**Background**

We are a harvest service company. Our pickers work along planted ridges, and they lose much of the day carrying full fruit trays to the row end. We need a self-driving electric carrier that straddles a ridge, follows the pickers and takes the trays out. We will build it ourselves, run it on growers' fields and repair it there.

**Goals**

- Carry 650 kg, spread over the loading surface.
- Hold at least 16 trays of 600 × 400 mm in one layer, no higher than 0.9 m above the ground.
- Reach 3.5 km/h on level soil, and climb a 5% slope fully loaded.
- Follow rows that bend to a 5 m radius.
- Keep all wheels on the ground where one side of the track lies 200 mm higher at one end of the machine.
- Follow pickers at up to 0.5 m/s. If something in a wheel lane ahead is touched, stop before the wheel reaches it.
- Let a person at any of the four sides stop it by hand.
- Work an eight-hour shift with 4 km driven loaded, without relying on sunshine.

**Constraints**

- Wheel lanes are 1.93 m apart, centre to centre. The ridge between them is up to 450 mm high and 1.2 m wide.
- Empty, it passes a shed door 2.5 m wide and 2.3 m high, fits a trailer bed 2.5 m long and weighs no more than 450 kg.
- 24 V supply, as on our other machines, with 2.2 kW of drive output.
- Outdoor use in dust, mud and rain, to IP54, with gusts of 25 m/s.
- We build 30 a year. Our trade is welded tube and plate work. We can make welding jigs, but no dies or moulds for this product, and two welders do all the joining.

**Design reasoning**

**What the ridge leaves free**

The ridge takes the space where axles normally run. A straight rear axle at hub height would lie 270 mm up and plough through a 450 mm ridge. Both wheel pairs therefore stand on legs under a high frame. On level ground the lowest part over the ridge is the steering arm, at 545 mm, and the drive covers leave 1,364 mm between them. Frame tubes 50 mm deep and a 12 mm deck put the loading surface at 778 mm.

**Wide in the field, narrow at the door**

The centre deck is 1,930 × 1,880 mm and takes 12 trays, too few. With all trays laid one way, a fixed deck of this length for 16 would be 2.4 m wide, which leaves only 50 mm on each side in the shed door. I hinge a leaf on each side instead. Each holds four trays, so there are 20 places and a working width of 3.5 m. Raised, the leaves lean on the roof posts, and the machine is 2.13 m wide over battery trays and front rollers.

Each leaf hangs on two stubs that slide into the ends of the crossmembers. Star knobs clamp them, so a damaged leaf comes off once its stop button is unplugged and two cable ties are cut. Four tray places carry 130 kg, and half of that on one 50 × 30 × 3 arm, 390 mm out, is 250 N m, about 45 MPa.

**Four wheels on twisted ground**

A rigid frame would lift a wheel. The rear beam rocks 8° each way on a central pin, which is 269 mm across the track. Rubber buffers touch at 6.6°, or 222 mm, and steel stops end the movement.

**Steering the rear axle**

Fixed rear wheels with skid steering would be simpler. But 3.2 kN on the rear tyres, at a friction of 0.6 and 1.293 m behind the drive axle, resists with 2.5 kN m. That adds about 460 N m to each drive wheel at every correction. A free-swivelling axle avoids this, but clods knock it aside and it jack-knifes in reverse.

The axle therefore swivels 16° each way about a kingpin, held by a self-locking 24 V actuator. Rolling resistance asks about 310 N m at most, with all the rear drag on one wheel. The actuator gives 3,500 N on an arm of at least 415 mm, or 1,450 N m. The turning radius is 4.5 m. The battery trays allow little more lock.

**Carrying a tonne**

I design for 350 kg empty and 1,000 kg loaded. A payload centred on the deck puts 66% on the drive axle, about 3.2 kN a wheel, and some 3.2 kN on the rear pivot.

The frame is S355 square tube, since it saws, drills and welds in simple jigs. The pivot lies 249 mm behind the carrier plate, so the spine sees 0.8 kN m. Its 50 × 50 × 4 section, 9.5 cm³, works at 84 MPa. The rear crossmember is harder pressed: 4.9 kN enters near its middle and leaves toward the side rails, 745 mm further out. Half of it on that arm is 1.8 kN m, or about 190 MPa.

The rear beam is 80 mm deep, because a 50 mm tube could not hold the 56 mm pivot sleeve. Its worst case is a blocked rear wheel. The controller limits the summed drive pull to 2.8 kN. That bends the beam sideways with 2.6 kN m beside the sleeve. With load and twist added, a 4 mm wall would reach about 345 of the steel's 355 MPa. The beam is therefore 80 × 40 × 6.3: the bending makes 190 MPa, the load adds about 70, and the twist brings the total to about 265. The same jolt puts up to 220 MPa into the spine. It also lifts the crossmember's 4.9 kN to about 8, which is over 300 MPa, with a backward pull on top. The middle crossmember, a 50 × 50 × 3 tube, is pulled down with 4.8 kN at its centre. Over the 1.69 m between the side rails that is 2.0 kN m, or about 260 MPa, before payload and backward pull. The figures for spine and crossmembers also leave out the steering: with the right wheel blocked, the actuator pushes the middle crossmember forward with 6 kN, and the kingpin pulls the spine back with 8.8. Either crossmember may yield, so this case needs a test. Before it, both must get stronger sections, worked out with payload, backward pull and steering forces included, without a narrower mouth for the leaf stubs, and the spine must be checked under the same forces. The new sections will take up part of the 51 kg that the summed mass leaves below the limit.

**Torque at the driven wheels**

With a rolling coefficient of 0.1, level soil asks 981 N × 0.36 m / 2 = 177 N m per wheel; a 5% slope raises this to 265. Each 1,100 W motor gives 3.5 N m, so 3.5 × 125 × 0.85 = 372 N m at the wheel, and 850 at peak. The gearbox takes 900 at peak. At 3,750 rpm the 720 mm tyre runs 4.1 km/h.

The wheel must not hang on the gearbox. A 35 mm shaft of 42CrMo4 runs in two 6207 bearings 100 mm apart, in a turned aluminium housing. The wheel's centre lies 30.5 mm beyond the outer bearing, which carries 1.3 × 3.2 = 4.2 kN. A skidding turn puts 1 kN sideways on the tyre, which adds 1 × 360 / 100 = 3.6 kN. The bearing's static rating is about 15 kN. Two keys at each end share the torque: 850 N m at 17.5 mm radius is 49 kN, or about 160 MPa on each key's side in the hub. One key would see twice that.

**Touch and stop**

A roller hangs 170 mm ahead of the deck in each drive wheel's lane. It yields at about 65 N, opens its switch within 40 mm and gives way by 340 mm. Stopping from 0.5 m/s in 100 mm needs 1.25 m/s², or 225 N m per wheel. The spring brakes hold 6 × 125 = 750 N m. Four stop buttons, one at each edge, lie in the same two stop channels. Ultrasonic sensors watch ahead and behind.

**Energy, roof and cables**

Four kilometres at 981 N is 1.1 kWh, or 1.6 kWh after drive losses. Electronics at some 50 W add 0.4 kWh, and the two released brakes, at 0.8 A each, about 0.1 while it drives. Two 12.8 V, 100 Ah batteries in series hold 2.56 kWh. They sit outside the side rails, between the wheels, where they lift out over a low wall.

A 375 W solar module extends the day. Its posts stand between the tray columns and lean back 13°, which brings their tops under the module's middle.

The electrics share one aluminium box under a deck hatch. Each cable enters it through a gland or sealed socket of its own. The long ones are tied to tabs on the frame, above the crop. Roof cables run down a duct on the left post and hang in a drip loop below their plugs.

**Made in jigs, serviced in the field**

At 30 a year, sawn tube, laser-cut plate and folded sheet need no dies. Hubs, pins and housings are turned. Decks are routed from film-faced plywood. Wheels, gearmotors, actuator, batteries and bearings are bought.

Pins and stub axles are welded into their plates first, then the weldments are completed, drilled for rivet nuts and coated. The kingpin is 42CrMo4, which can crack beside the weld, so it needs preheating and slow cooling; that welding procedure must be worked out and proven before release. The bushed carrier bolts under the frame, followed by swivel, rear axle and actuator. Rear hubs and drive cartridges are built on the bench. Wheels, batteries, control box and roof follow, then cables and leaves, and the deck closes last. A drive comes off with its cover and six screws once the wheel is off, the pressed hub is pulled and the motor's cables are freed. A hand lever releases its brake for pushing.

**Check against the brief**

- Payload 650 kg: not met yet, and to be tested once both crossmembers are stronger. With a rear wheel blocked, the axle beam stays at about 265 MPa, but the rear and middle crossmembers may yield.
- Trays and height: met, 20 places, none above 778 mm.
- Ridge and lanes: met on level ground, 545 mm high and 1,364 mm wide on a 1,930 mm track. With the rear axle on its stops and fully steered, the beam passes the ridge's edge at about 460 mm, a margin that a soft tyre can use up. This position stays open: the loaded tyres' deflection is still to be worked out, and if it takes the 10 mm, higher rock stops must end the rocking sooner.
- Speed and slope: met by calculation, 4.1 km/h and 265 of 372 N m.
- Bends: met, 4.5 m. Tighter turns are skidded or shunted.
- Following pickers at 0.5 m/s: to be tested. Two stereo cameras on the roof and a computer in the box are there for it, but the software is still to be written.
- Twisted ground: met, 222 mm before the buffers. On the stops only 21 mm remains between leg and unloaded deck, and I estimate that the payload takes 9 to 12 of it.
- Stop after touch: to be tested in the wheel lanes, missing at the front edges. Only the front wheel lanes have rollers. Deck and leaf edges are bare, and reversing needs the handset. As pickers walk ahead, the front edges of deck and leaves must get soft contact bumpers, wired with the roller switches in both stop channels, which after switching still yield by more than the 100 mm that stopping takes. Each leaf then has one more cable to unplug, and the front stop button must move to where the bumpers leave it within reach. Still to be worked out are the bumpers' depth, their hold on the folding leaves and the room that the trip levers need to swing up.
- Stop by hand on four sides: met with the leaves down, not yet with them raised. Raised, they carry the side buttons up and inward, where they are harder to reach. Each side therefore needs a second button, fixed to the frame and within reach when the leaf is up. Its place clear of the tyres, its cable and its socket on the control board are still to be worked out.
- Shift: to be tested, about 2.1 of 2.56 kWh for the 4 km driven loaded. Another 4 km back empty would take some 0.6 kWh more, which the batteries do not hold. How far it drives empty is still to be asked of the client; if it is that far, larger batteries are needed.
- Door and trailer: met, 2.13 m wide, 2.02 m high and 2.24 m long.
- Mass: 350 kg is specified. A sum of the pieces comes nearer 399 kg, which raises the sums made for 1,000 kg by up to 5%; both are under 450. The stronger crossmembers, the bumpers and the added buttons come on top, so the first machine is to be weighed.
- 24 V and 2.2 kW: met, with two 1,100 W motors.
- IP54 and gusts: IP54 is to be tested. Gusts of 25 m/s press with some 390 Pa; whether the empty machine stands and the roof posts hold is not shown and must be worked out before release.
- Thirty a year: met in method, as nothing needs a die or mould. Welding hours are not costed, so it is not shown that two welders manage all the joining; the hours per machine must be worked out.

The model that follows still has the weak crossmembers, bare front edges and only four stop buttons. I will not release it for building until all three are put right, the kingpin's welding procedure is proven and the gust loads are worked out.

design.py (build123d, millimetres) builds the pieces and their assembly, and ends with product, the parts list, where each made piece names the folder of its shop programs. Its other words: bodies: what moves as one, the first standing still; joins: how the copies of a body hold; joints: a tree, each at 0 in the pose drawn; stops: copies that meet at the end of a range; loops: pins that close a linkage; couples: gears, screws, belts and cables; followers: pushed along until they touch; rolls: how it runs on the floor; order: each copy with the way it comes from, and how far; show: about six seconds of the product at work; along: threaded on before the wire is fixed; bends: pressed aside as the other moves; carries: the load of its use; yearly: how many are made in a year; spec: the ratings, loads, sizes and flows of such a product; drives: what moves each axis; tools: tool points with their payload; harnesses: wires and cables with their ends, holds and runs, cut to length; tolerances: datums, sizes and fits that matter, by piece. Part 1 of 5:

FILE: design.py
"""Ridge-straddling harvest carrier. x points right, y forward, z up; the origin lies on the floor under the middle of the deck's rear edge."""
from math import acos, atan2, cos, degrees, hypot, radians, sin, sqrt, tan

from build123d import *


SIDES = (1, -1)  # right, left

# Deck and frame
DECK_W, DECK_L, DECK_TOP, PLY = 1930, 1880, 778, 12
FRAME_TOP = DECK_TOP - PLY
TUBE, LEG = 50, 40  # square tubes of the frame and of the legs
FRAME_Z, FRAME_LOW = FRAME_TOP - TUBE / 2, FRAME_TOP - TUBE
REAR_Y, MIDDLE_Y, POST_Y, FRONT_Y = 365, 800, 1220, 1580  # crossmembers; the rear one lies ahead of all that the axle beam sweeps
ARM_YS = (REAR_Y, FRONT_Y)
CROSS_X, RAIL_X = 920, 845  # end of the main crossmembers, centre of the side rails
INNER_X, OUTER_X = RAIL_X - TUBE / 2, RAIL_X + TUBE / 2
OUTRIGGER_X, OUTRIGGER_L, OUTRIGGER_SCREW = 330, 265, 225  # the rocking beam stays under the rear pair
OUTRIGGER_ROOTS = [(s * OUTRIGGER_X, REAR_Y - TUBE / 2, -1) for s in SIDES] + [(x, FRONT_Y + TUBE / 2, 1) for x in (RAIL_X, -RAIL_X, 0)]  # x, y, way
RIB_X, RIB_H = 896, 42  # ribs under the deck's rear corners, outside the sweep of the rear legs
CROSS_SCREW_XS, RAIL_SCREW_YS = (-495, -250, 250, 495), (540, 860, 1160, 1280)
HATCH_HALF, HATCH_END, HATCH_SCREW, SEAM = 468, FRONT_Y + 8, (300, FRONT_Y - 10), 2  # hatch over the control box
FRONT_SCREWS = [(s * x, y) for s in SIDES for x, y in (HATCH_SCREW, (CROSS_SCREW_XS[-1], FRONT_Y))]
CAP_T = 3
CARRIER_SLEEVE, TRAY_SLEEVE, CRUSH_WALL, CRUSH_L, CRUSH_PLAY = 18, 14, 2.5, TUBE + 4, 0.25  # sleeves that keep the bolts from crushing the tubes
TAB_W, TAB_H, TAB_T = 24, 14, 3  # tie tabs
RIVET_D, RIVET_SINK, RIVET_THREAD = 9, 11, (-5.5, -12)  # countersunk rivet nuts M6

# Leaves; u runs outward from the hinge and w up from it
HINGE_X, HINGE_Z, LEAF_FALL = 982, 770.5, 3
KNUCKLE_D, KNUCKLE_L, HINGE_HOLE = 18, 39, 10.3
LEAF_IN, LEAF_OUT = 14, 766
BOARD_W = -KNUCKLE_D / 2  # underside of the leaf board
ARM_H, ARM_B, ARM_OUT, ARM_SCREW_US = 50, 30, 660, (80, 320, 580)
ARM_W = BOARD_W - ARM_H / 2
STRINGER_US, STRINGER_H, STRINGER_B, STRINGER_Y = (170, 575), 40, 25, (REAR_Y + FRONT_Y) / 2
STUB_IN, STUB_OUT, STUB_WALL, STUB_Z, STUB_CAP_T, CHEEK_T = 505, 962, 4, FRAME_TOP - 4 - LEG / 2, 5, 10
STUB_PAD = (40, 26, 1.5)  # carries the stub in the crossmember's mouth
KNOB_X, KNOB_STUD, KNOB_HOLE = 525, 60, 12  # the stud passes the stub's lower wall, which keeps the leaf on, and clamps its upper wall
LIPS, LIP_T, LIP_FOOT, LIP_H, LIP_SCREW_U = ((70, 1460, 5), (1610, 1870, 2)), 2, 36, 22, 744  # from y, to y, screws
FINGER_HOLE = (724, 100, 30)  # u, y, diameter
LEAF_NOTCH = (1535, 130, 55)  # y, length and depth of the notch between the lips, where the side stop button sits
HOOK_T, HOOK_REACH, HOOK_THROAT, HOOK_B, WAVE_GAP = 5, 119, 18, 24, 0.6  # a hook under the leaf swings round the post and keeps the leaf up

# Stop buttons and ultrasonic sensors; button holes to IEC 60947-5-1
BUTTON_U, END_BUTTON_X, END_BUTTON_IN = 731, 100, 15  # the side heads lie flush with the lips; front and rear, the heads stand out past the deck
BUTTON_DROP, BUTTON_HOLE, BUTTON_T, BUTTON_SCREWS = 25, 22.5, 3, [(s * 20, -75) for s in SIDES]
TAB_REACH, HOLDER_T, SONAR_HOLE, SONAR_DOWN, SONAR_TOE = 35, 5, 18.5, 15, 15  # all look down from the deck's edges; the rear pair also looks out toward the wheel tracks

# Rear axle
TRACK, REAR_D, AXLE_Y = 1930, 540, 87
REAR_Z, WHEEL_X = REAR_D / 2, TRACK / 2
PIVOT_Z, BEAM_H, BEAM_X, SPLAY = 595, 80, 795, 15  # the legs clear the loaded deck when the axle stands on a rock stop
BEAM_TOP = PIVOT_Z + BEAM_H / 2
LEG_CUT_X, FLAT_T, FLAT_W, AXLE_PLATE_LOW = 857, 20, 50, 240
LEG_TOP = (BEAM_X - LEG / 2 / cos(radians(SPLAY)), BEAM_TOP)  # x and z of the leg's centre line at its top
LEG_KINK_Z = LEG_TOP[1] - (LEG_CUT_X - BEAM_X) / tan(radians(SPLAY))
ROCK, SWIVEL = 8, 16  # degrees each way; deck and battery trays allow no more
PIN_D, BUSH_BORE, BUSH_D, BUSH_L, BUSH_FLANGE, END_PLAY = 39.93, 40, 46, 30, 3, 0.4  # pins 40 e8; play at each end
SLEEVE_D, SLEEVE_HOLE, SLEEVE_Y, SLEEVE_L = 56, 56.2, 26, 100
KING_Y, KING_LOW, KING_L, NIPPLE_UP = 239, 596, 140, 75  # swivel
SWIVEL_Z, SWIVEL_T, UPRIGHT_Y, UPRIGHT_HALF = PIVOT_Z - 50, 20, 140, 105
BUFFER_X, BUFFER_Y, BUFFER_D, BUFFER_H, LUG_H = 140, 172, 50, 20, 25
ROCK_STOP_Y, ROCK_STOP_H = 128, 16  # steel stops on the swivel arm end the rocking at any steering angle, 1.4 degrees after the buffers touch
LUG_Z = PIVOT_Z + (BUFFER_X + LEG / 2) * sin(radians(ROCK)) + (SWIVEL_Z + SWIVEL_T + ROCK_STOP_H - PIVOT_Z) * cos(radians(ROCK))
LUG_L = BUFFER_Y + BUFFER_D / 2 - AXLE_Y - LEG / 2
SPINE_Z, SPINE_START, SPINE_END, SPINE_BOLTS, CARRIER_BOLTS, PLATE_T = 627, 15, 930, 160, 200, 8
STAY_Z, STAY_START = 708, 21
WASHER_D, WASHER_T = 52, 5
WHEEL_PCD, WHEEL_BOLTS, SPIGOT_D, DISC_T = 112, 5, 66.5, 4  # wheel face 5 x 112 with M12 x 1.5 bolts

# Steering: a self-locking actuator ties the beam to the frame, so that the drag of one wheel passes neither pin
STEER_X, ANCHOR_Z, EYE_UP, EYE_REACH, EYE_BOLT, EYE_BALL, EYE_W = -450, 687, 9, 33, 12, 24, 28
BEAM_EYE, FRAME_EYE = Vector(STEER_X, AXLE_Y + LEG / 2 + EYE_REACH, PIVOT_Z + EYE_UP), Vector(STEER_X, MIDDLE_Y - TUBE / 2 - EYE_REACH, ANCHOR_Z)
ACTUATOR_L, ACTUATOR_TUBE, ACTUATOR_ROD = (FRAME_EYE - BEAM_EYE).length, 425, 30

# Turned pieces, as (diameter, z) from one end to the other; on the rear wheels z runs outward from the middle of the tyre
REAR_FLANGE, REAR_SEAT_D, STUB_SEAT_D, STUB_SHANK = (-16, -4), 54.98, 29.99, 38  # bearing seats 55 N7 and 30 g6
REAR_BEARINGS, REAR_BEARING_W, REAR_GROOVE = (-44, 15), 13, (58, 28.2, 2.15)  # bearings 6006; groove to DIN 472: diameter, z, width
REAR_SEAL_D, REAR_SEAL_Z = 52, (-57, -50)  # seat of the shaft seal to DIN 3760
REAR_HUB_OUT = [(66, -58), (68, -57), (68, -19), (74, REAR_FLANGE[0]), (143, REAR_FLANGE[0]), (145, -15), (145, -5), (143, REAR_FLANGE[1]), (SPIGOT_D, REAR_FLANGE[1]), (SPIGOT_D, 42), (64.5, 43)]
REAR_HUB_IN = [(53, -58), *[(REAR_SEAL_D, z) for z in REAR_SEAL_Z], (49, REAR_SEAL_Z[1]), (49, REAR_BEARINGS[0]), (REAR_SEAT_D, REAR_BEARINGS[0]), (REAR_SEAT_D, 42), (57, 43)]
STUB_ROOT = LEG_CUT_X - WHEEL_X
STUB_AXLE = [(23.9, STUB_ROOT), (24.9, STUB_ROOT + 0.5), (24.9, STUB_ROOT + FLAT_T), (STUB_SHANK, STUB_ROOT + FLAT_T), (STUB_SHANK, REAR_BEARINGS[0] - 3), (35.5, REAR_BEARINGS[0]),
             (STUB_SEAT_D, REAR_BEARINGS[0]), (STUB_SEAT_D, 26), (28, 27), (16.4, 27), (16.4, 31), (20, 31), (20, 56), (16, 58)]
KINGPIN_TOP = KING_LOW + KING_L + BUSH_FLANGE + END_PLAY
PIVOT_END = SLEEVE_Y - BUSH_FLANGE - END_PLAY
KINGPIN = (KING_LOW - BUSH_FLANGE - END_PLAY - SWIVEL_Z, KINGPIN_TOP - SWIVEL_Z)  # end of the collar, length
PIVOT_PIN = (UPRIGHT_Y + SWIVEL_T - SLEEVE_Y - SLEEVE_L - BUSH_FLANGE - END_PLAY, UPRIGHT_Y + SWIVEL_T - PIVOT_END)
COLLAR_D, END_THREAD, END_DRILL = 52, 30, 38

# Drives; z runs outward from the inner face of the drive plate
DRIVE_D, DRIVE_Y, RATIO = 720, 1380, 125
DRIVE_Z = DRIVE_D / 2
LEG_X, LEG_SPREAD, LEG_LOW = OUTER_X - LEG / 2, 100, 270
PLATE_X = OUTER_X - LEG - PLATE_T
BRACE_Z, BRACE_RISE = 350, 30
HOUSING_PCD, HOUSING_SPIGOT, HOUSING_FLANGE = 115, 90, 22
DRIVE_BEARINGS, DRIVE_GROOVE, SEAL_Z = (4, 104), (75, 121.2, 2.65), 139  # bearings 6207; groove to DIN 472
HOUSING_OUT = [(88, -4), (HOUSING_SPIGOT - 0.02, -3), (HOUSING_SPIGOT - 0.02, PLATE_T), (134, PLATE_T), (136, 9), (136, 21), (134, HOUSING_FLANGE), (94, HOUSING_FLANGE), (90, 24), (90, 139), (88, 140)]
HOUSING_IN = [(65, -4), (64, -3.5), (64, DRIVE_BEARINGS[0]), (72, DRIVE_BEARINGS[0]), (72, 138.5), (73, 140)]
SHAFT_D, SHAFT_ENDS, SHAFT_COLLAR = 35, (-105, 187), (DRIVE_BEARINGS[0] + 17, DRIVE_BEARINGS[1])
SEAT_D, GEARBOX_SEAT_D = 35.01, 34.99  # 35 k6 in the bearings and the hub, 35 h6 in the gearbox
DRIVE_SHAFT = [(33, SHAFT_ENDS[0]), (GEARBOX_SEAT_D, SHAFT_ENDS[0] + 1), (GEARBOX_SEAT_D, 2), (SEAT_D, 3), (SEAT_D, SHAFT_COLLAR[0]), (43, SHAFT_COLLAR[0]), (43, SHAFT_COLLAR[1]),
               (SEAT_D, SHAFT_COLLAR[1]), (SEAT_D, SHAFT_ENDS[1] - 1), (33, SHAFT_ENDS[1])]
KEY_B, KEY_H, KEY_L, KEY_ZS, KEY_FLOOR, KEY_ROOF = 10, 8, 56, (-60, 156), 12.5, 20.8  # two keys at each end; keys and keyways to DIN 6885
DRIVE_FLANGE, HUB_SEAT = (178, 192), 188
DRIVE_HUB_OUT = [(45, 121), (50, 125), (50, 142), (86, 142), (88, 143), (88, DRIVE_FLANGE[0]), (136, DRIVE_FLANGE[0]), (138, 179), (138, 191), (136, DRIVE_FLANGE[1]), (SPIGOT_D, DRIVE_FLANGE[1]), (SPIGOT_D, 197), (64.5, 198)]
DRIVE_HUB_IN = [(37, 121), (SHAFT_D, 122), (SHAFT_D, HUB_SEAT), (54, HUB_SEAT), (54, 197), (56, 198)]
GEARBOX_W, GEARBOX_TOP, MOTOR_HOLES, MOTOR_L = 130, 130, 92, 150
RELEASE_UP, RELEASE_L, RELEASE = 16, 190, 10  # the brake's hand release: pivot over the motor's end, reach toward the front, degrees
MOTOR_X, MOTOR_Z = PLATE_X - GEARBOX_W / 2, DRIVE_Z + GEARBOX_TOP
COVER_T, COVER_HALF, COVER_DEEP, COVER_ZS, COVER_SCREW = 2, 88, 140, (-125, 190), (103, 70)

# Trip bars: a roller on a hanging lever runs ahead of each drive tyre and 170 ahead of the deck. It gives way by 340, and its switch is open after 40.
# The loaded robot stops in 100 from 0.5 m/s, the most at which it drives itself. Forward, the lever swings up freely over ramps. y and z from its pivot
TRIP_Y, TRIP_Z, TRIP_L, TRIP_LEAN, TRIP = 1835, 660, 565, 20, 35
LEVER, LEVER_TAIL, TRIP_CHEEK_T, TRIP_HUB_D, TRIP_HUB_L, TRIP_BUSH_D = 30, 17, 5, 20, 47, 12
ROLLER_D, ROLLER_BORE, ROLLER_IN, ROLLER_L = 50, 21, LEVER / 2 + 0.5, 190  # the bar is welded on the lever's other side
TRIP_BAR_D, TRIP_BAR_WALL, TRIP_BAR_ENDS = 20, 3, (-20, ROLLER_IN + ROLLER_L + 7)
CAM_R, CAM_LIFT, CAM_RAMP, CAM_T = 75, 4, (1.5, 6), 5  # the switch is forced open from 3.1 and bottoms at 5
GAS_BACK, GAS_DOWN, GAS_THREAD, GAS_L, GAS_ROD, GAS_STROKE, GAS_SEAT_T = 46, 78, 24, 95, 12, 50, 20  # the lever rests on a gas spring, and moves at 65 N
GAS_NOSE = GAS_BACK + (GAS_DOWN * sin(radians(TRIP_LEAN)) - (LEVER + GAS_ROD) / 2) / cos(radians(TRIP_LEAN))  # middle of the rod's round nose, from the seat
GAS_SEAT_LOW = (GAS_BACK * cos(radians(TRIP - TRIP_LEAN)) - LEVER / 2) / sin(radians(TRIP - TRIP_LEAN))  # the seat's lower edge stops the lever
SWITCH_UP, SWITCH_HOLES = 30, 25  # from the roller's tip to the switch's screws; their pitch

# Battery trays; x from the side rail, z from the underside
TRAY_W, TRAY_L, TRAY_T, TRAY_Y, TRAY_Z, TRAY_LOW_WALL, TRAY_BOLTS = 192, 368, 3, 828, 445, 110, 250
TRAY_H = FRAME_TOP - 6 - TRAY_Z
BATTERY, BATTERY_X, TERMINAL = (175, 353, 190), 96, (55, 145)  # case L5 to EN 50342-2
GROMMET_Z, STRAP_W = 198, 25
DRAIN_D, DRAINS = 16, [(BATTERY_X + s * 60, y) for s in SIDES for y in (-160, -55, 55, 160)]

# Posts and roof
POST_X, POST, POST_WALL, KINK_Z, LEAN, POST_BOLT_ZS = 490, 30, 2.5, 856, 13, (792, 830)
POST_SPIGOT, POST_SPIGOT_L, POST_CLEAR = 24, 80, 7  # the post stands clear of the spigot's weld
ROOF_Z, ROOF_RAIL, ROOF_RAIL_YS, ROOF_RAIL_X = 1972, (50, 30, 3), (300, 1560), 524
MODULE, MODULE_Y, MODULE_SCREW_X, MODULE_SCREW_YS = (1038, 1755, 30), 962, 494, (400, 860, 1524)
MODULE_Z, MODULE_FRONT = ROOF_Z + ROOF_RAIL[2], MODULE_Y + MODULE[1] / 2
GUSSET_T, GUSSET_DOWN, GUSSET_KNEE, GUSSET_BACK, GUSSET_SCREWS = 2, 228, (470, 134), 625, (60, 195)
GUSSET_Y = POST_Y - (ROOF_Z - KINK_Z) * tan(radians(LEAN)) - POST / 2 / cos(radians(LEAN))  # the post's rear face meets the rail
DUCT = (-60, 1040)  # along the post, from its kink
CAMERA_X, CAMERA_TILT, CAMERA_UP, CAMERA_HOLES, BRACKET_HOLES = 280, 30, 38, 40, 50

# Control box; x and y from its middle
BOX_W, BOX_L, BOX_H, BOX_T, BOX_Y, BOX_Z, BOX_EAR = 840, 280, 145, 2, 1400, 600, 22
GASKET_T, GASKET_FITTED, LID_T, LID_SKIRT, LID_SCREW_YS = 6, 4, 2, 36, (-110, 0, 110)
MOUNT_X, MOUNT_Y, MOUNT_H, STUD_SEAL_T, HANGER_T, HANGER_B = 240, 115, 20, 1, 3, 40
PANEL_Z, PANEL_T = BOX_Z + BOX_T + 3, 4
PANEL_TOP = PANEL_Z + PANEL_T
GLAND_Z, MOTOR_GLAND_Z = 690, 650
MOTOR_GLAND_Y, FEEDBACK_GLAND_Y, ROOF_SOCKET_YS = DRIVE_Y - BOX_Y, 25, (-80, -115)
BATTERY_GLAND_X, STEERING_GLAND_X, REAR_GLAND_XS, FRONT_GLAND_XS = 195, -72, (-32, 0, 32, -64), (30, 60, 90)
ISOLATOR_X, CHARGE_X, ANTENNA_X, VENT_X, WALL_Z = 145, -150, 370, 300, 650
STUD_H, LINK_PITCH, LINK_T, LUG_T = 62, 54, 3, 2  # power studs over the mounting plate; link bars; cable lugs
ISOLATOR_STUD = (15, 35)  # to each side, in from the wall's outer face
CONTACTOR_STUD = 13
CONTACTOR_X, CONTACTOR_Y = ISOLATOR_X - ISOLATOR_STUD[0], BOX_L / 2 - ISOLATOR_STUD[1] - LINK_PITCH - CONTACTOR_STUD
FOOT_T = 4
WALL_SEAL_T, WALL_SEAL_FITTED = 1.5, 1.2
UNITS = {  # places (x, y, turn) on the mounting plate; M4 holes of each
    "Motor controller": ([(285, MOTOR_GLAND_Y, 0), (-285, MOTOR_GLAND_Y, 180)], [(-37, -59), (37, -59), (-37, 59), (37, 59)]),
    "Contactor": ([(CONTACTOR_X, CONTACTOR_Y, 0), (CONTACTOR_X, CONTACTOR_Y - LINK_PITCH - 2 * CONTACTOR_STUD, 0)], [(-24, -24), (24, 24)]),
    "Charge controller": ([(-135, -72, 0)], [(-38, -36), (38, -36), (0, 36)]),
    "Precharge resistor": ([(200, -45, 0)], [(-11, -20), (11, 20)]),
    "Fuse block": ([(-135, 45, 0)], [(-36, 0), (36, 0)]),
    "Minus bus": ([(-205, -9, 0)], [(0, -63), (0, 63)]),
    "Vision computer": ([(-330, 90, 0)], [(-64, -30), (64, -30), (-64, 30), (64, 30)]),
    "Radio receiver": ([(300, 85, 0)], [(-20, -31), (20, 31)]),
}
BOARD, BOARD_HOLES, STANDOFF_H = (120, 160, 1.6), [(x, y) for x in (-55, 55) for y in (-75, 0, 75)], 10

LOW = (Align.CENTER, Align.CENTER, Align.MIN)
X, Y, Z = Vector(1, 0, 0), Vector(0, 1, 0), Vector(0, 0, 1)


# Features
def polar(r, angle):
    return r * cos(radians(angle)), r * sin(radians(angle))


def circle_of(d, count, start=0):
    return [polar(d / 2, start + 360 * k / count) for k in range(count)]


def rod(d, start, way, length, mode=Mode.ADD):
    with Locations(Plane(start, z_dir=way)):
        Cylinder(d / 2, length, align=LOW, mode=mode)


def holes(d, starts, way, depth):
    with Locations(*[Plane(start, z_dir=way) for start in starts]):
        Cylinder(d / 2, depth, align=LOW, mode=Mode.SUBTRACT)


def rivet_holes(starts, way):
    with Locations(*[Plane(start, z_dir=-way) for start in starts]):
        CounterSinkHole(RIVET_D / 2, RIVET_SINK / 2, 6, 90)


def pad(w, l, z0, z1, r=0, centre=(0, 0), mode=Mode.ADD):
    with BuildSketch(Plane.XY.offset(z0)) as outline:
        with Locations(centre):
            RectangleRounded(w, l, r) if r else Rectangle(w, l)
    extrude(outline.sketch, amount=z1 - z0, mode=mode)


def hexagon(flats, z0, z1, mode=Mode.ADD):
    with BuildSketch(Plane.XY.offset(z0)) as outline:
        RegularPolygon(flats / 2, 6, major_radius=False)
    extrude(outline.sketch, amount=z1 - z0, mode=mode)


def turned(outside, inside=None, mode=Mode.ADD):
    """Revolves a profile of (diameter, z) about z."""
    inside = inside or [(0, outside[0][1]), (0, outside[-1][1])]
    with BuildSketch(Plane.XZ) as half:
        Polygon(*[(d / 2, z) for d, z in outside + inside[::-1]], align=None)
    revolve(half.sketch, Axis.Z, mode=mode)


def tube(w, h, wall, z0, z1, start=0, end=0):
    """Cold-formed tube along z, w across x; the ends are mitred about y."""
    with BuildSketch(Plane.XY.offset(z0 - w)) as ring:
        RectangleRounded(w, h, 2 * wall)
        RectangleRounded(w - 2 * wall, h - 2 * wall, wall, mode=Mode.SUBTRACT)
    extrude(ring.sketch, amount=z1 - z0 + 2 * w)
    split(bisect_by=Plane((0, 0, z0), z_dir=(-tan(radians(start)), 0, 1)), keep=Keep.TOP)
    split(bisect_by=Plane((0, 0, z1), z_dir=(-tan(radians(end)), 0, 1)), keep=Keep.BOTTOM)


def outline_of(corners, plane=Plane.XY):
    """A face through corners (x, y) or (x, y, radius)."""
    with BuildSketch(plane) as face:
        Polygon(*[c[:2] for c in corners], align=None)
        for x, y, r in (c for c in corners if len(c) == 3):
            fillet(face.vertices().sort_by_distance((x, y, 0))[0], r)
    return face.sketch


def panel(corners, t, plane=Plane.XY, mode=Mode.ADD):
    extrude(outline_of(corners, plane), amount=t, dir=plane.z_dir, mode=mode)


def past_bend(plane, a, b, angle, t):
    """The axis of a bend that starts on the edge a to b (the sheet lies to its left), and the plane of the wall after it: x along the edge from b to a, y away from the bend."""
    a, b = plane.from_local_coords(a), plane.from_local_coords(b)
    axis = Axis(b + plane.z_dir * (2 * t if angle > 0 else -t), (a - b) * (1 if angle > 0 else -1))
    swing = lambda v: v.rotate(Axis((0, 0, 0), axis.direction), abs(angle))
    return axis, Plane(axis.position + swing(b - axis.position), x_dir=a - b, z_dir=swing(plane.z_dir))


def flange(plane, a, b, angle, t, wall, r=0):
    """A bend with an inner radius of t and the wall after it: a length, or its corners. Gives the wall's plane."""
    axis, after = past_bend(plane, a, b, angle, t)
    revolve(Face(Wire.make_polygon([plane.from_local_coords(p) for p in ((*a, 0), (*b, 0), (*b, t), (*a, t))])), axis, abs(angle))
    edge = hypot(b[0] - a[0], b[1] - a[1])
    panel(wall if isinstance(wall, list) else [(0, 0), (edge, 0), (edge, wall, r)[:3 if r else 2], (0, wall, r)[:3 if r else 2]], t, after)
    return after


def end_thread(z):
    """M16 in the end of a pin or shaft."""
    holes(16, [(0, 0, z)], -Z, END_THREAD)
    holes(14, [(0, 0, z)], -Z, END_DRILL)


# Sawn tubes as (w, h, wall, from, to, mitres); x is up on those that lie
BRACE_RUN = (FRAME_LOW - BRACE_Z) / sin(radians(BRACE_RISE))
BEAM_HALF = BEAM_X - LEG / cos(radians(SPLAY)) + (LEG_TOP[1] - PIVOT_Z) * tan(radians(SPLAY))
ARM_IN = (STUB_OUT + 2 * STUB_CAP_T - HINGE_X - ARM_W * sin(radians(LEAF_FALL))) / cos(radians(LEAF_FALL))
LEG_CUT = (LEG_CUT_X - LEG_TOP[0]) / sin(radians(SPLAY))  # the upright cut crosses the rear leg's centre line
TUBES = {
    "main crossmember": (TUBE, TUBE, 4, -CROSS_X, CROSS_X),
    "middle crossmember": (TUBE, TUBE, 3, -INNER_X, INNER_X),
    "post crossmember": (TUBE, TUBE, 4, -INNER_X, INNER_X),
    "side rail": (TUBE, TUBE, 3, REAR_Y + TUBE / 2, FRONT_Y - TUBE / 2),
    "outrigger": (TUBE, TUBE, 2, 0, OUTRIGGER_L),
    "drive leg": (LEG, LEG, 3, 0, FRAME_LOW - LEG_LOW),
    "brace": (LEG, LEG, 3, 0, BRACE_RUN, BRACE_RISE, BRACE_RISE - 90),
    "spine hanger": (TUBE, TUBE, 3, 0, FRAME_LOW - SPINE_Z - TUBE / 2 - PLATE_T),
    "spine": (TUBE, TUBE, 4, SPINE_START, SPINE_END - KING_Y),
    "kingpin stay": (LEG, LEG, 3, STAY_START, REAR_Y - TUBE / 2 - PLATE_T - KING_Y),
    "rear beam": (BEAM_H, LEG, 6.3, -BEAM_HALF, BEAM_HALF, SPLAY, -SPLAY),
    "rear leg": (LEG, LEG, 3, 0, LEG_CUT + 70, SPLAY),
    "trip lever": (LEVER, LEVER, 2, -LEVER_TAIL, TRIP_L + LEVER_TAIL),
    "hinge stub": (LEG, LEG, STUB_WALL, 0, STUB_OUT - STUB_IN),
    "leaf arm": (ARM_H, ARM_B, 3, ARM_IN, ARM_OUT, -LEAF_FALL),
    "leaf stringer": (STRINGER_H, STRINGER_B, 1.5, (REAR_Y - FRONT_Y + ARM_B) / 2, (FRONT_Y - REAR_Y - ARM_B) / 2),
    "post foot": (POST, POST, POST_WALL, FRAME_TOP + POST_CLEAR - KINK_Z, 0, 0, LEAN / 2),
    "post": (POST, POST, POST_WALL, 0, (ROOF_Z - KINK_Z) / cos(radians(LEAN)), -LEAN / 2, -LEAN),
    "cable duct": (POST, POST, 1.5, *DUCT),
}


def plain_tube(name):
    with BuildPart() as part:
        tube(*TUBES[name])
    return part.part


# Frame
def main_crossmember(screws):
    with BuildPart() as part:
        tube(*TUBES["main crossmember"])
        rivet_holes([(TUBE / 2, back, x) for x, back in screws], -X)
        holes(11, [(-TUBE / 2, 0, s * KNOB_X) for s in SIDES], X, 6)
    return part.part


def make_rear_crossmember():
    with BuildPart() as part:
        add(main_crossmember([(x, 0) for x in CROSS_SCREW_XS]))
        holes(CARRIER_SLEEVE + CRUSH_PLAY, [(0, -TUBE / 2, s * CARRIER_BOLTS / 2) for s in SIDES], Y, TUBE)
    return part.part


def make_middle_crossmember():
    with BuildPart() as part:
        tube(*TUBES["middle crossmember"])
        rivet_holes([(TUBE / 2, 0, x) for x in CROSS_SCREW_XS], -X)
    return part.part


HANGER_XS = [s * MOUNT_X + k * HANGER_B / 4 for s in SIDES for k in SIDES]


def hanger_holes():
    rivet_holes([(-TUBE / 2, 0, x) for x in HANGER_XS], X)


def make_front_crossmember():
    with BuildPart() as part:
        add(main_crossmember([(x, FRONT_Y - y) for x, y in FRONT_SCREWS]))
        hanger_holes()
    return part.part


def make_post_crossmember():
    with BuildPart() as part:
        tube(*TUBES["post crossmember"])
        hanger_holes()
    return part.part


def make_side_rail():
    with BuildPart() as part:
        tube(*TUBES["side rail"])
        rivet_holes([(TUBE / 2, 0, y) for y in RAIL_SCREW_YS], -X)
        holes(TRAY_SLEEVE + CRUSH_PLAY, [(0, -TUBE / 2, TRAY_Y + s * TRAY_BOLTS / 2) for s in SIDES], Y, TUBE)
    return part.part


def make_outrigger():
    with BuildPart() as part:
        tube(*TUBES["outrigger"])
        rivet_holes([(TUBE / 2, 0, OUTRIGGER_SCREW)], -X)
    return part.part


def make_deck_rib():
    with BuildPart() as part:
        panel([(0, 0), (-OUTRIGGER_L, 0, 3), (-OUTRIGGER_L, -10, 5), (0, -RIB_H)], PLATE_T)
    return part.part


def make_drive_leg():
    return plain_tube("drive leg")


def make_brace():
    with BuildPart() as part:
        tube(*TUBES["brace"])
        holes(5, [(-LEG / 2, 0, 30)], X, 6)  # vent and drain
    return part.part


def make_spine_hanger():
    with BuildPart() as part:
        tube(*TUBES["spine hanger"])
        holes(5, [(-TUBE / 2, 0, 20)], X, 6)  # vent
    return part.part


def round_tube(d, wall, length):
    with BuildPart() as part:
        Cylinder(d / 2, length, align=LOW)
        holes(d - 2 * wall, [(0, 0, 0)], Z, length)
    return part.part


def make_carrier_sleeve():
    return round_tube(CARRIER_SLEEVE, CRUSH_WALL, CRUSH_L)


def make_tray_sleeve():
    return round_tube(TRAY_SLEEVE, CRUSH_WALL, CRUSH_L)


def make_tube_cap():
    with BuildPart() as part:
        pad(TUBE - 2, TUBE - 2, 0, CAP_T, 5)
    return part.part


def make_hanger_foot():
    with BuildPart() as part:
        pad(70, SPINE_BOLTS + 50, 0, PLATE_T, 10)
        holes(13.5, [(0, s * SPINE_BOLTS / 2, 0) for s in SIDES], Z, PLATE_T)
    return part.part


def make_post_spigot():
    with BuildPart() as part:
        pad(POST_SPIGOT, POST_SPIGOT, 0, POST_SPIGOT_L, 2)
        holes(9, [(-POST / 2, 0, z - FRAME_TOP) for z in POST_BOLT_ZS], X, POST)
    return part.part


def make_drive_plate():
    with BuildPart() as part:
        pad(228, 220, 0, PLATE_T, 10)
        holes(HOUSING_SPIGOT + 0.5, [(0, 0, 0)], Z, PLATE_T)
        holes(11, circle_of(HOUSING_PCD, 6), Z, PLATE_T)
        holes(6, [(s * COVER_SCREW[0], k * COVER_SCREW[1]) for s in SIDES for k in SIDES], Z, PLATE_T)
    return part.part


def make_trip_cheek():
    top, back = FRAME_Z - TRIP_Z, -CAM_R - SWITCH_UP - 15
    with BuildPart() as part:
        panel([(22, top, 4), (-60, top, 10), (back, 22, 10), (back, -22, 10), (-GAS_BACK - GAS_SEAT_T - 8, -GAS_SEAT_LOW - 8, 8), (8 - GAS_BACK, -GAS_SEAT_LOW - 8, 8), (22, -10, 15)], TRIP_CHEEK_T)
        holes(10.2, [(0, 0)], Z, TRIP_CHEEK_T)
        holes(4.5, [(-CAM_R - SWITCH_UP, s * SWITCH_HOLES / 2) for s in SIDES], Z, TRIP_CHEEK_T)
    return part.part


def make_spring_seat():
    half, low = TUBE / 2, GAS_DOWN - GAS_SEAT_LOW
    with BuildPart() as part:
        panel([(-half, low), (half, low), (half, -6), (10, 19, 10), (-10, 19, 10), (-half, -6)], GAS_SEAT_T)
        holes(GAS_THREAD, [(0, 0)], Z, GAS_SEAT_T)
    return part.part


def make_tie_tab():
    with BuildPart() as part:
        panel([(-TAB_W / 2, 0), (TAB_W / 2, 0), (TAB_W / 2, TAB_H, 3), (-TAB_W / 2, TAB_H, 3)], TAB_T)
        pad(10, 4, 0, TAB_T, 1.5, (0, TAB_H - 5), Mode.SUBTRACT)
    return part.part


def make_sensor_tab():
    with BuildPart() as part:
        panel([(-17, 0), (17, 0), (17, TAB_REACH + 17, 12), (-17, TAB_REACH + 17, 12)], HOLDER_T)
        holes(SONAR_HOLE, [(0, TAB_REACH)], Z, HOLDER_T)
    return part.part


def make_button_bracket():
    """The button's seat lies on y = 0, and z runs down from the board."""
    t, half, back = BUTTON_T, 29, BUTTON_SCREWS[0][1] - 12
    with BuildPart() as part:
        panel([(-half, back, 5), (half, back, 5), (half, -2 * t), (-half, -2 * t)], t)
        flange(Plane.XY, (half, -2 * t), (-half, -2 * t), 90, t, BUTTON_DROP + 16, 10)
        holes(7, BUTTON_SCREWS, Z, t)
        holes(BUTTON_HOLE, [(0, 0, BUTTON_DROP)], -Y, t)
    return part.part


# Axle carrier, swivel and rear axle
def make_spine():
    with BuildPart() as part:
        tube(*TUBES["spine"])
        holes(SLEEVE_D, [(-TUBE / 2, 0, 0)], X, TUBE)  # coped to the kingpin tube
        holes(CARRIER_SLEEVE + CRUSH_PLAY, [(-TUBE / 2, 0, MIDDLE_Y - KING_Y + s * SPINE_BOLTS / 2) for s in SIDES], X, TUBE)
    return part.part


def make_kingpin_stay():
    with BuildPart() as part:
        tube(*TUBES["kingpin stay"])
        holes(SLEEVE_D, [(-LEG / 2, 0, 0)], X, LEG)  # coped to the kingpin tube
        holes(5, [(-LEG / 2, 0, 60)], X, 6)  # vent and drain
    return part.part


def sleeve_profile(length):
    return [(SLEEVE_D - 1, 0), (SLEEVE_D, 0.5), (SLEEVE_D, length - 0.5), (SLEEVE_D - 1, length)], [(BUSH_D + 1, 0), (BUSH_D, 0.5), (BUSH_D, length - 0.5), (BUSH_D + 1, length)]


def make_kingpin_tube():
    with BuildPart() as part:
        turned(*sleeve_profile(KING_L))
        holes(6, [(-SLEEVE_D / 2, 0, NIPPLE_UP)], X, 8)
    return part.part


def make_pivot_sleeve():
    with BuildPart() as part:
        turned(*sleeve_profile(SLEEVE_L))
    return part.part


def make_carrier_plate():
    """It straddles the spine."""
    half, fork, spine = CARRIER_BOLTS / 2 + 22, TUBE / 2 + 0.3, SPINE_Z + TUBE / 2 - FRAME_Z
    with BuildPart() as part:
        right = [(fork, spine, 8), (fork, spine - 44), (42, spine - 44, 6), (50, -50, 30), (half, -20, 6), (half, 21, 6)]
        panel(right + [(-x, *rest) for x, *rest in right[::-1]], PLATE_T)
        holes(13.5, [(s * CARRIER_BOLTS / 2, 0) for s in SIDES], Z, PLATE_T)
    return part.part


def make_swivel_arm():
    back, stop, buffer, wing = UPRIGHT_Y - KING_Y - 9, ROCK_STOP_Y - KING_Y - 17, BUFFER_Y - KING_Y + 28, BUFFER_X + 28
    with BuildPart() as part:
        right = [(75, back, 15), (105, stop, 10), (wing, stop, 6), (wing, buffer, 20), (75, -18, 30), (35, 42, 25)]
        panel(right + [(-x, y, r) for x, y, r in right[::-1]], SWIVEL_T)
        holes(BUSH_BORE + 0.2, [(0, 0, 0)], Z, SWIVEL_T)
        holes(10, [(s * BUFFER_X, BUFFER_Y - KING_Y) for s in SIDES], Z, SWIVEL_T)
    return part.part


def make_steering_lug():
    with BuildPart() as part:
        panel([(-19, -EYE_REACH), (19, -EYE_REACH), (19, 18, 16), (-19, 18, 16)], PLATE_T)
        holes(EYE_BOLT + 0.3, [(0, 0)], Z, PLATE_T)
    return part.part


def make_rock_stop():
    with BuildPart() as part:
        pad(LEG, LUG_H, 0, ROCK_STOP_H)
    return part.part


def make_swivel_upright():
    low = SWIVEL_Z + SWIVEL_T - PIVOT_Z
    with BuildPart() as part:
        panel([(-UPRIGHT_HALF, low), (UPRIGHT_HALF, low), (UPRIGHT_HALF, low + 14), (28, 40, 20), (-28, 40, 20), (-UPRIGHT_HALF, low + 14)], SWIVEL_T)
        holes(BUSH_BORE + 0.2, [(0, 0, 0)], Z, SWIVEL_T)
    return part.part


def pin_profile(collar, length):
    return [(PIN_D - 2, 0), (PIN_D, 1), (PIN_D, SWIVEL_T), (COLLAR_D, SWIVEL_T), (COLLAR_D, collar), (PIN_D, collar), (PIN_D, length - 1), (PIN_D - 2, length)]


def collared_pin(collar, length):
    with BuildPart() as part:
        turned(pin_profile(collar, length))
        end_thread(length)
    return part.part


def make_kingpin():
    return collared_pin(*KINGPIN)


def make_pivot_pin():
    return collared_pin(*PIVOT_PIN)


def make_end_washer():
    with BuildPart() as part:
        Cylinder(WASHER_D / 2, WASHER_T, align=LOW)
        holes(17, [(0, 0, 0)], Z, WASHER_T)
    return part.part


def make_rear_beam():
    with BuildPart() as part:
        tube(*TUBES["rear beam"])
        holes(SLEEVE_HOLE, [(0, -LEG / 2, 0)], Y, LEG)
        holes(5, [(-BEAM_H / 2, 0, s * (BEAM_HALF - 40)) for s in SIDES], X, 9)  # vents and drains
    return part.part


def make_rear_leg():
    with BuildPart() as part:
        tube(*TUBES["rear leg"])
        split(bisect_by=Plane((0, 0, LEG_CUT), z_dir=(cos(radians(SPLAY)), 0, sin(radians(SPLAY)))), keep=Keep.BOTTOM)  # upright seat of the axle plate
    return part.part


def make_leg_cap():
    """Lies flush in the leg's mouth and backs the weld of the beam's top wall."""
    with BuildPart() as part:
        pad(LEG - 5.7, LEG - 6.2, 0, CAP_T, 3.2)
    return part.part


AXLE_PLATE_MITRE = -60
AXLE_PLATE_TOP = LEG_KINK_Z - REAR_Z + FLAT_T / 2 * tan(radians(AXLE_PLATE_MITRE))


def make_axle_plate():
    with BuildPart() as part:
        pad(FLAT_T, FLAT_W, AXLE_PLATE_LOW - REAR_Z, AXLE_PLATE_TOP + LEG)
        split(bisect_by=Plane((0, 0, AXLE_PLATE_TOP), z_dir=(-tan(radians(AXLE_PLATE_MITRE)), 0, 1)), keep=Keep.BOTTOM)
        holes(25, [(-FLAT_T / 2, 0, 0)], X, FLAT_T)
    return part.part


def make_rock_lug():
    with BuildPart() as part:
        pad(LUG_H, LEG, 0, LUG_L)
    return part.part


def make_stub_axle():
    with BuildPart() as part:
        turned(STUB_AXLE)
    return part.part


def circlip_groove(d, z, width):
    holes(d, [(0, 0, z)], Z, width)


def make_rear_hub():
    with BuildPart() as part:
        turned(REAR_HUB_OUT, REAR_HUB_IN)
        circlip_groove(*REAR_GROOVE)
        holes(12, [(*p, REAR_FLANGE[0]) for p in circle_of(WHEEL_PCD, WHEEL_BOLTS)], Z, REAR_FLANGE[1] - REAR_FLANGE[0])
    return part.part


SPACER_L = REAR_BEARINGS[1] - REAR_BEARINGS[0] - REAR_BEARING_W
SPACER = [(37, 0), (38, 0.5), (38, SPACER_L - 0.5), (37, SPACER_L)], [(31, 0), (30.4, 0.3), (30.4, SPACER_L - 0.3), (31, SPACER_L)]


def make_bearing_spacer():
    with BuildPart() as part:
        turned(*SPACER)
    return part.part


# Drives and trip bars
def make_bearing_housing():
    with BuildPart() as part:
        turned(HOUSING_OUT, HOUSING_IN)
        circlip_groove(*DRIVE_GROOVE)
        holes(11, [(*p, PLATE_T) for p in circle_of(HOUSING_PCD, 6)], Z, HOUSING_FLANGE - PLATE_T)
    return part.part


def make_drive_shaft():
    with BuildPart() as part:
        turned(DRIVE_SHAFT)
        end_thread(SHAFT_ENDS[1])
        with BuildSketch(Plane.YZ.offset(KEY_FLOOR), Plane.YZ.offset(-KEY_FLOOR - KEY_H)):
            with Locations(*[(0, z) for z in KEY_ZS]):
                SlotOverall(KEY_L, KEY_B, rotation=90)
        extrude(amount=KEY_H, mode=Mode.SUBTRACT)
    return part.part


def hub_keyways(z0, z1):
    pad(2 * KEY_ROOF, KEY_B, z0, z1, mode=Mode.SUBTRACT)


def make_drive_hub():
    with BuildPart() as part:
        turned(DRIVE_HUB_OUT, DRIVE_HUB_IN)
        hub_keyways(DRIVE_HUB_IN[0][1], HUB_SEAT)
        holes(12, [(*p, DRIVE_FLANGE[0]) for p in circle_of(WHEEL_PCD, WHEEL_BOLTS)], Z, DRIVE_FLANGE[1] - DRIVE_FLANGE[0])
    return part.part


def make_drive_cover():
    t, (low, high) = COVER_T, COVER_ZS
    half = COVER_HALF - 2 * t
    with BuildPart() as part:
        panel([(-half, low), (half, low), (half, high), (-half, high)], t)
        for a, b in (((half, low), (half, high)), ((-half, high), (-half, low))):
            wall = flange(Plane.XY, a, b, 90, t, COVER_DEEP - 4 * t)
            flange(wall, (high - low, COVER_DEEP - 4 * t), (0, COVER_DEEP - 4 * t), -90, t, 23, 4)
        holes(7, [(s * COVER_SCREW[0], k * COVER_SCREW[1], COVER_DEEP) for s in SIDES for k in SIDES], -Z, t)
    return part.part


def make_trip_lever():
    with BuildPart() as part:
        tube(*TUBES["trip lever"])
        holes(TRIP_BAR_D + CRUSH_PLAY, [(0, -LEVER / 2, z) for z in (0, TRIP_L)], Y, LEVER)
    return part.part


def make_trip_cam():
    """The switch's roller lies at 180 degrees."""
    foot, crest, end, top = 180 + CAM_RAMP[0], 180 + CAM_RAMP[1], 180 + TRIP + 8, CAM_R + CAM_LIFT
    with BuildPart() as part:
        with BuildSketch():
            with BuildLine():
                Polyline(polar(top, end), polar(50, 278 + TRIP_LEAN), polar(12, 300 + TRIP_LEAN), polar(12, 110), polar(CAM_R, 174))
                RadiusArc(polar(CAM_R, 174), polar(CAM_R, foot), -CAM_R)
                Line(polar(CAM_R, foot), polar(top, crest))  # the ramp that opens the switch
                RadiusArc(polar(top, crest), polar(top, end), -top)
            make_face()
            Circle(LEVER_TAIL)
        extrude(amount=CAM_T)
        holes(TRIP_HUB_D + CRUSH_PLAY, [(0, 0)], Z, CAM_T)
    return part.part


TRIP_HUB = ([(TRIP_HUB_D - 1, 0), (TRIP_HUB_D, 0.5), (TRIP_HUB_D, TRIP_HUB_L - 0.5), (TRIP_HUB_D - 1, TRIP_HUB_L)],
            [(TRIP_BUSH_D + 1, 0), (TRIP_BUSH_D, 0.5), (TRIP_BUSH_D, TRIP_HUB_L - 0.5), (TRIP_BUSH_D + 1, TRIP_HUB_L)])


def make_trip_hub():
    with BuildPart() as part:
        turned(*TRIP_HUB)
    return part.part


def make_trip_bar():
    return round_tube(TRIP_BAR_D, TRIP_BAR_WALL, TRIP_BAR_ENDS[1] - TRIP_BAR_ENDS[0])


def make_trip_roller():
    return round_tube(ROLLER_D, (ROLLER_D - ROLLER_BORE) / 2, ROLLER_L)


def make_battery_tray():
    t = TRAY_T
    x0, x1, half = 2 * t, TRAY_W - 2 * t, TRAY_L / 2 - 2 * t
    side, end, low, high, lap = 2 * half, x1 - x0, TRAY_LOW_WALL - 2 * t, TRAY_H - 2 * t, t - 0.2  # the corners are welded and dressed, and the floor drains; drawn open
    wall = lambda edge, h: [(0, 0), (edge, 0), (edge, t), (edge + lap, t), (edge + lap, h), (-lap, h), (-lap, t), (0, t)]
    gusset = [(0, 0), (end, 0), (end, t), (end + lap, t), (end + lap, low), (26, high), (-lap, high), (-lap, t), (0, t)]
    with BuildPart() as part:
        panel([(x0, -half), (x1, -half), (x1, half), (x0, half)], t)
        flange(Plane.XY, (x1, -half), (x1, half), 90, t, wall(side, low))
        flange(Plane.XY, (x0, half), (x0, -half), 90, t, wall(side, high))
        flange(Plane.XY, (x1, half), (x0, half), 90, t, gusset)
        flange(Plane.XY, (x0, -half), (x1, -half), 90, t, [(end - x, y) for x, y in gusset[::-1]])
        holes(9, [(0, s * TRAY_BOLTS / 2, FRAME_Z - TRAY_Z) for s in SIDES], X, t)
        holes(16, [(0, s * TERMINAL[1], GROMMET_Z) for s in SIDES], X, t)
        holes(DRAIN_D, DRAINS, Z, t)
        with BuildSketch(Plane.YZ):  # slot for the strap
            with Locations((0, t + BATTERY[2] + 1)):
                SlotOverall(STRAP_W + 9, 7)
        extrude(amount=t, mode=Mode.SUBTRACT)
    return part.part


# Leaves
def make_hinge_stub():
    with BuildPart() as part:
        tube(*TUBES["hinge stub"])
        holes(KNOB_HOLE, [(-LEG / 2, 0, KNOB_X - STUB_IN)], X, 6)
    return part.part


def make_stub_pad():
    with BuildPart() as part:
        pad(*STUB_PAD[:2], 0, STUB_PAD[2], 4)
        holes(10, [(0, 0)], Z, STUB_PAD[2])  # for a plug weld
    return part.part


def make_arm_cap():
    with BuildPart() as part:
        pad(ARM_H - 1, ARM_B, 0, STUB_CAP_T, 5)
    return part.part


def make_stub_cap():
    with BuildPart() as part:
        pad(LEG, LEG - 1, 0, STUB_CAP_T, 5)
    return part.part


def make_hinge_cheek():
    back, front, low, top = CROSS_X + 6 - HINGE_X, STUB_OUT + STUB_CAP_T - HINGE_X, STUB_Z - 14 - HINGE_Z, STUB_Z + 14 - HINGE_Z
    with BuildPart() as part:
        with BuildSketch():
            Polygon((back, low), (front, low), polar(12, -35), polar(12, 150), (-22, top), (back, top), align=None)
            Circle(12)
            Circle(HINGE_HOLE / 2, mode=Mode.SUBTRACT)
        extrude(amount=CHEEK_T)
    return part.part


KNUCKLE = [(KNUCKLE_D - 1, 0), (KNUCKLE_D, 0.5), (KNUCKLE_D, KNUCKLE_L - 0.5), (KNUCKLE_D - 1, KNUCKLE_L)], [(HINGE_HOLE, 0), (HINGE_HOLE, KNUCKLE_L)]


def make_hinge_knuckle():
    with BuildPart() as part:
        turned(*KNUCKLE)
    return part.part


def make_leaf_arm():
    with BuildPart() as part:
        tube(*TUBES["leaf arm"])
        rivet_holes([(ARM_H / 2, 0, u) for u in ARM_SCREW_US], -X)
    return part.part


def make_leaf_stringer():
    with BuildPart() as part:
        tube(*TUBES["leaf stringer"])
        rivet_holes([(STRINGER_H / 2, 0, 0)], -X)
    return part.part


def make_leaf_hook():
    back, tip = -HOOK_THROAT - HOOK_B, HOOK_REACH + HOOK_B
    with BuildPart() as part:
        panel([(-14, -14, 12), (30, back, 20), (tip, back, 18), (tip, 22, 12), (HOOK_REACH, 22, 6), (HOOK_REACH, -HOOK_THROAT, 3), (52, -HOOK_THROAT, 6), (34, 14, 10), (-14, 14, 12)], HOOK_T)
        holes(6.4, [(0, 0)], Z, HOOK_T)
    return part.part


def lip_screws(y0, y1, count):
    return [y0 + 70 + k * (y1 - y0 - 140) / (count - 1) for k in range(count)]


LIP_SCREWS = [(LIP_SCREW_U, y) for lip in LIPS for y in lip_screws(*lip)]
HOOK_SCREW = LIP_SCREWS.pop(3)
LEAF_SCREWS = [(u, y) for y in ARM_YS for u in ARM_SCREW_US] + [(u, STRINGER_Y) for u in STRINGER_US]
SIDE_BUTTON_SCREWS = [(BUTTON_U + back, LEAF_NOTCH[0] + aside) for aside, back in BUTTON_SCREWS]
LEAF_HOLES = LEAF_SCREWS + LIP_SCREWS + SIDE_BUTTON_SCREWS + [HOOK_SCREW]

DECK_NUTS = {**{f"{name} crossmember": [(x, y) for x in CROSS_SCREW_XS] for name, y in (("Rear", REAR_Y), ("Middle", MIDDLE_Y))}, "Front crossmember": FRONT_SCREWS,
             "Side rail": [(s * RAIL_X, y) for s in SIDES for y in RAIL_SCREW_YS],
             "Outrigger": [(x, y + k * OUTRIGGER_SCREW) for x, y, k in OUTRIGGER_ROOTS]}
DECK_SCREWS = sorted(sum(DECK_NUTS.values(), []), key=lambda p: p[::-1])
END_BUTTONS = ((END_BUTTON_IN, -1), (DECK_L - END_BUTTON_IN, 1))  # y and way of the rear and the front stop button
DECK_HOLES = DECK_SCREWS + [(END_BUTTON_X + aside, y + k * back) for y, k in END_BUTTONS for aside, back in BUTTON_SCREWS]
HATCH_HOLES = FRONT_SCREWS[::2]
REAR_DECK_HOLES, FRONT_DECK_HOLES = [p for p in DECK_HOLES if p[1] < POST_Y], [p for p in DECK_HOLES if p[1] > POST_Y and p not in HATCH_HOLES]
SCREW_HOLE, SCREW_SINK = 7, 13.44  # countersinks to ISO 10642
NOTCH, DUCT_NOTCH = POST + 6, 130


def sunk_holes(points):
    with Locations(*[(x, y, PLY) for x, y in points]):
        CounterSinkHole(SCREW_HOLE / 2, SCREW_SINK / 2, counter_sink_angle=90)


def leaf_board(side):
    with BuildPart() as part:
        pad(LEAF_OUT - LEAF_IN, DECK_L, 0, PLY, 3, ((LEAF_IN + LEAF_OUT) / 2, DECK_L / 2))
        pad(2 * LEAF_NOTCH[2], LEAF_NOTCH[1], 0, PLY, 15, (LEAF_OUT, LEAF_NOTCH[0]), Mode.SUBTRACT)
        sunk_holes(LEAF_HOLES)
        holes(FINGER_HOLE[2], [FINGER_HOLE[:2]], Z, PLY)
        if side < 0:
            mirror(about=Plane.YZ, mode=Mode.REPLACE)
    return part.part


def make_right_leaf_board():
    return leaf_board(1)


def make_left_leaf_board():
    return leaf_board(-1)


def lip(y0, y1, count):
    half, edge = (y1 - y0) / 2, LEAF_OUT - LIP_SCREW_U
    with BuildPart() as part:
        panel([(edge - LIP_FOOT, -half, 4), (edge, -half), (edge, half), (edge - LIP_FOOT, half, 4)], LIP_T)
        flange(Plane.XY, (edge, -half), (edge, half), 90, LIP_T, LIP_H, 18)
        holes(SCREW_HOLE, [(0, y) for y in lip_screws(-half, half, count)], Z, LIP_T)
    return part.part


def make_long_lip():
    return lip(*LIPS[0])


def make_short_lip():
    return lip(*LIPS[1])


def deck_board(y0, y1, left_notch):
    pad(DECK_W, y1 - y0, 0, PLY, 3, (0, (y0 + y1) / 2))
    for s, long in zip(SIDES, (NOTCH, left_notch)):
        pad(NOTCH, long, 0, PLY, 7, (s * POST_X, POST_Y), Mode.SUBTRACT)


def make_rear_deck_board():
    with BuildPart() as part:
        deck_board(0, POST_Y - SEAM / 2, NOTCH)
        sunk_holes(REAR_DECK_HOLES)
    return part.part


def make_front_deck_board():
    with BuildPart() as part:
        deck_board(POST_Y + SEAM / 2, DECK_L, DUCT_NOTCH)
        pad(2 * (HATCH_HALF + SEAM), 2 * (HATCH_END + SEAM - POST_Y), 0, PLY, 8, (0, POST_Y), Mode.SUBTRACT)
        for s, long in zip(SIDES, (NOTCH, DUCT_NOTCH)):  # the notches open into the hatchway
            pad(NOTCH, long, 0, PLY, centre=(s * HATCH_HALF, POST_Y), mode=Mode.SUBTRACT)
        sunk_holes(FRONT_DECK_HOLES)
    return part.part


def make_deck_hatch():
    start = POST_Y + SEAM / 2
    with BuildPart() as part:
        pad(2 * HATCH_HALF, HATCH_END - start, 0, PLY, 6, (0, (start + HATCH_END) / 2))
        sunk_holes(HATCH_HOLES)
    return part.part


# Posts and roof
def make_post_foot():
    with BuildPart() as part:
        tube(*TUBES["post foot"])
        holes(9, [(0, -POST / 2, z - KINK_Z) for z in POST_BOLT_ZS], Y, POST)
    return part.part


GUSSET_S = TUBES["post"][4] + POST / 2 * tan(radians(LEAN))  # top of the post's rear face


def make_post():
    with BuildPart() as part:
        tube(*TUBES["post"])
        rivet_holes([(-POST / 2, 0, GUSSET_S - down) for down in GUSSET_SCREWS], X)
    return part.part


def make_cable_duct():
    return plain_tube("cable duct")


def roof_rail(side):
    """An angle along z with its corner on the axis; on the right z runs forward, on the left backward."""
    w, h, t = ROOF_RAIL
    start = min(side * y for y in ROOF_RAIL_YS)
    with BuildPart() as part:
        panel([(0, 0), (w, 0), (w, t), (t, t), (t, h), (0, h)], ROOF_RAIL_YS[1] - ROOF_RAIL_YS[0], Plane.XY.offset(start))
        holes(7, [(ROOF_RAIL_X - MODULE_SCREW_X, 0, side * y) for y in MODULE_SCREW_YS], Y, t)
    return part.part


def make_right_roof_rail():
    return roof_rail(1)


def make_left_roof_rail():
    return roof_rail(-1)
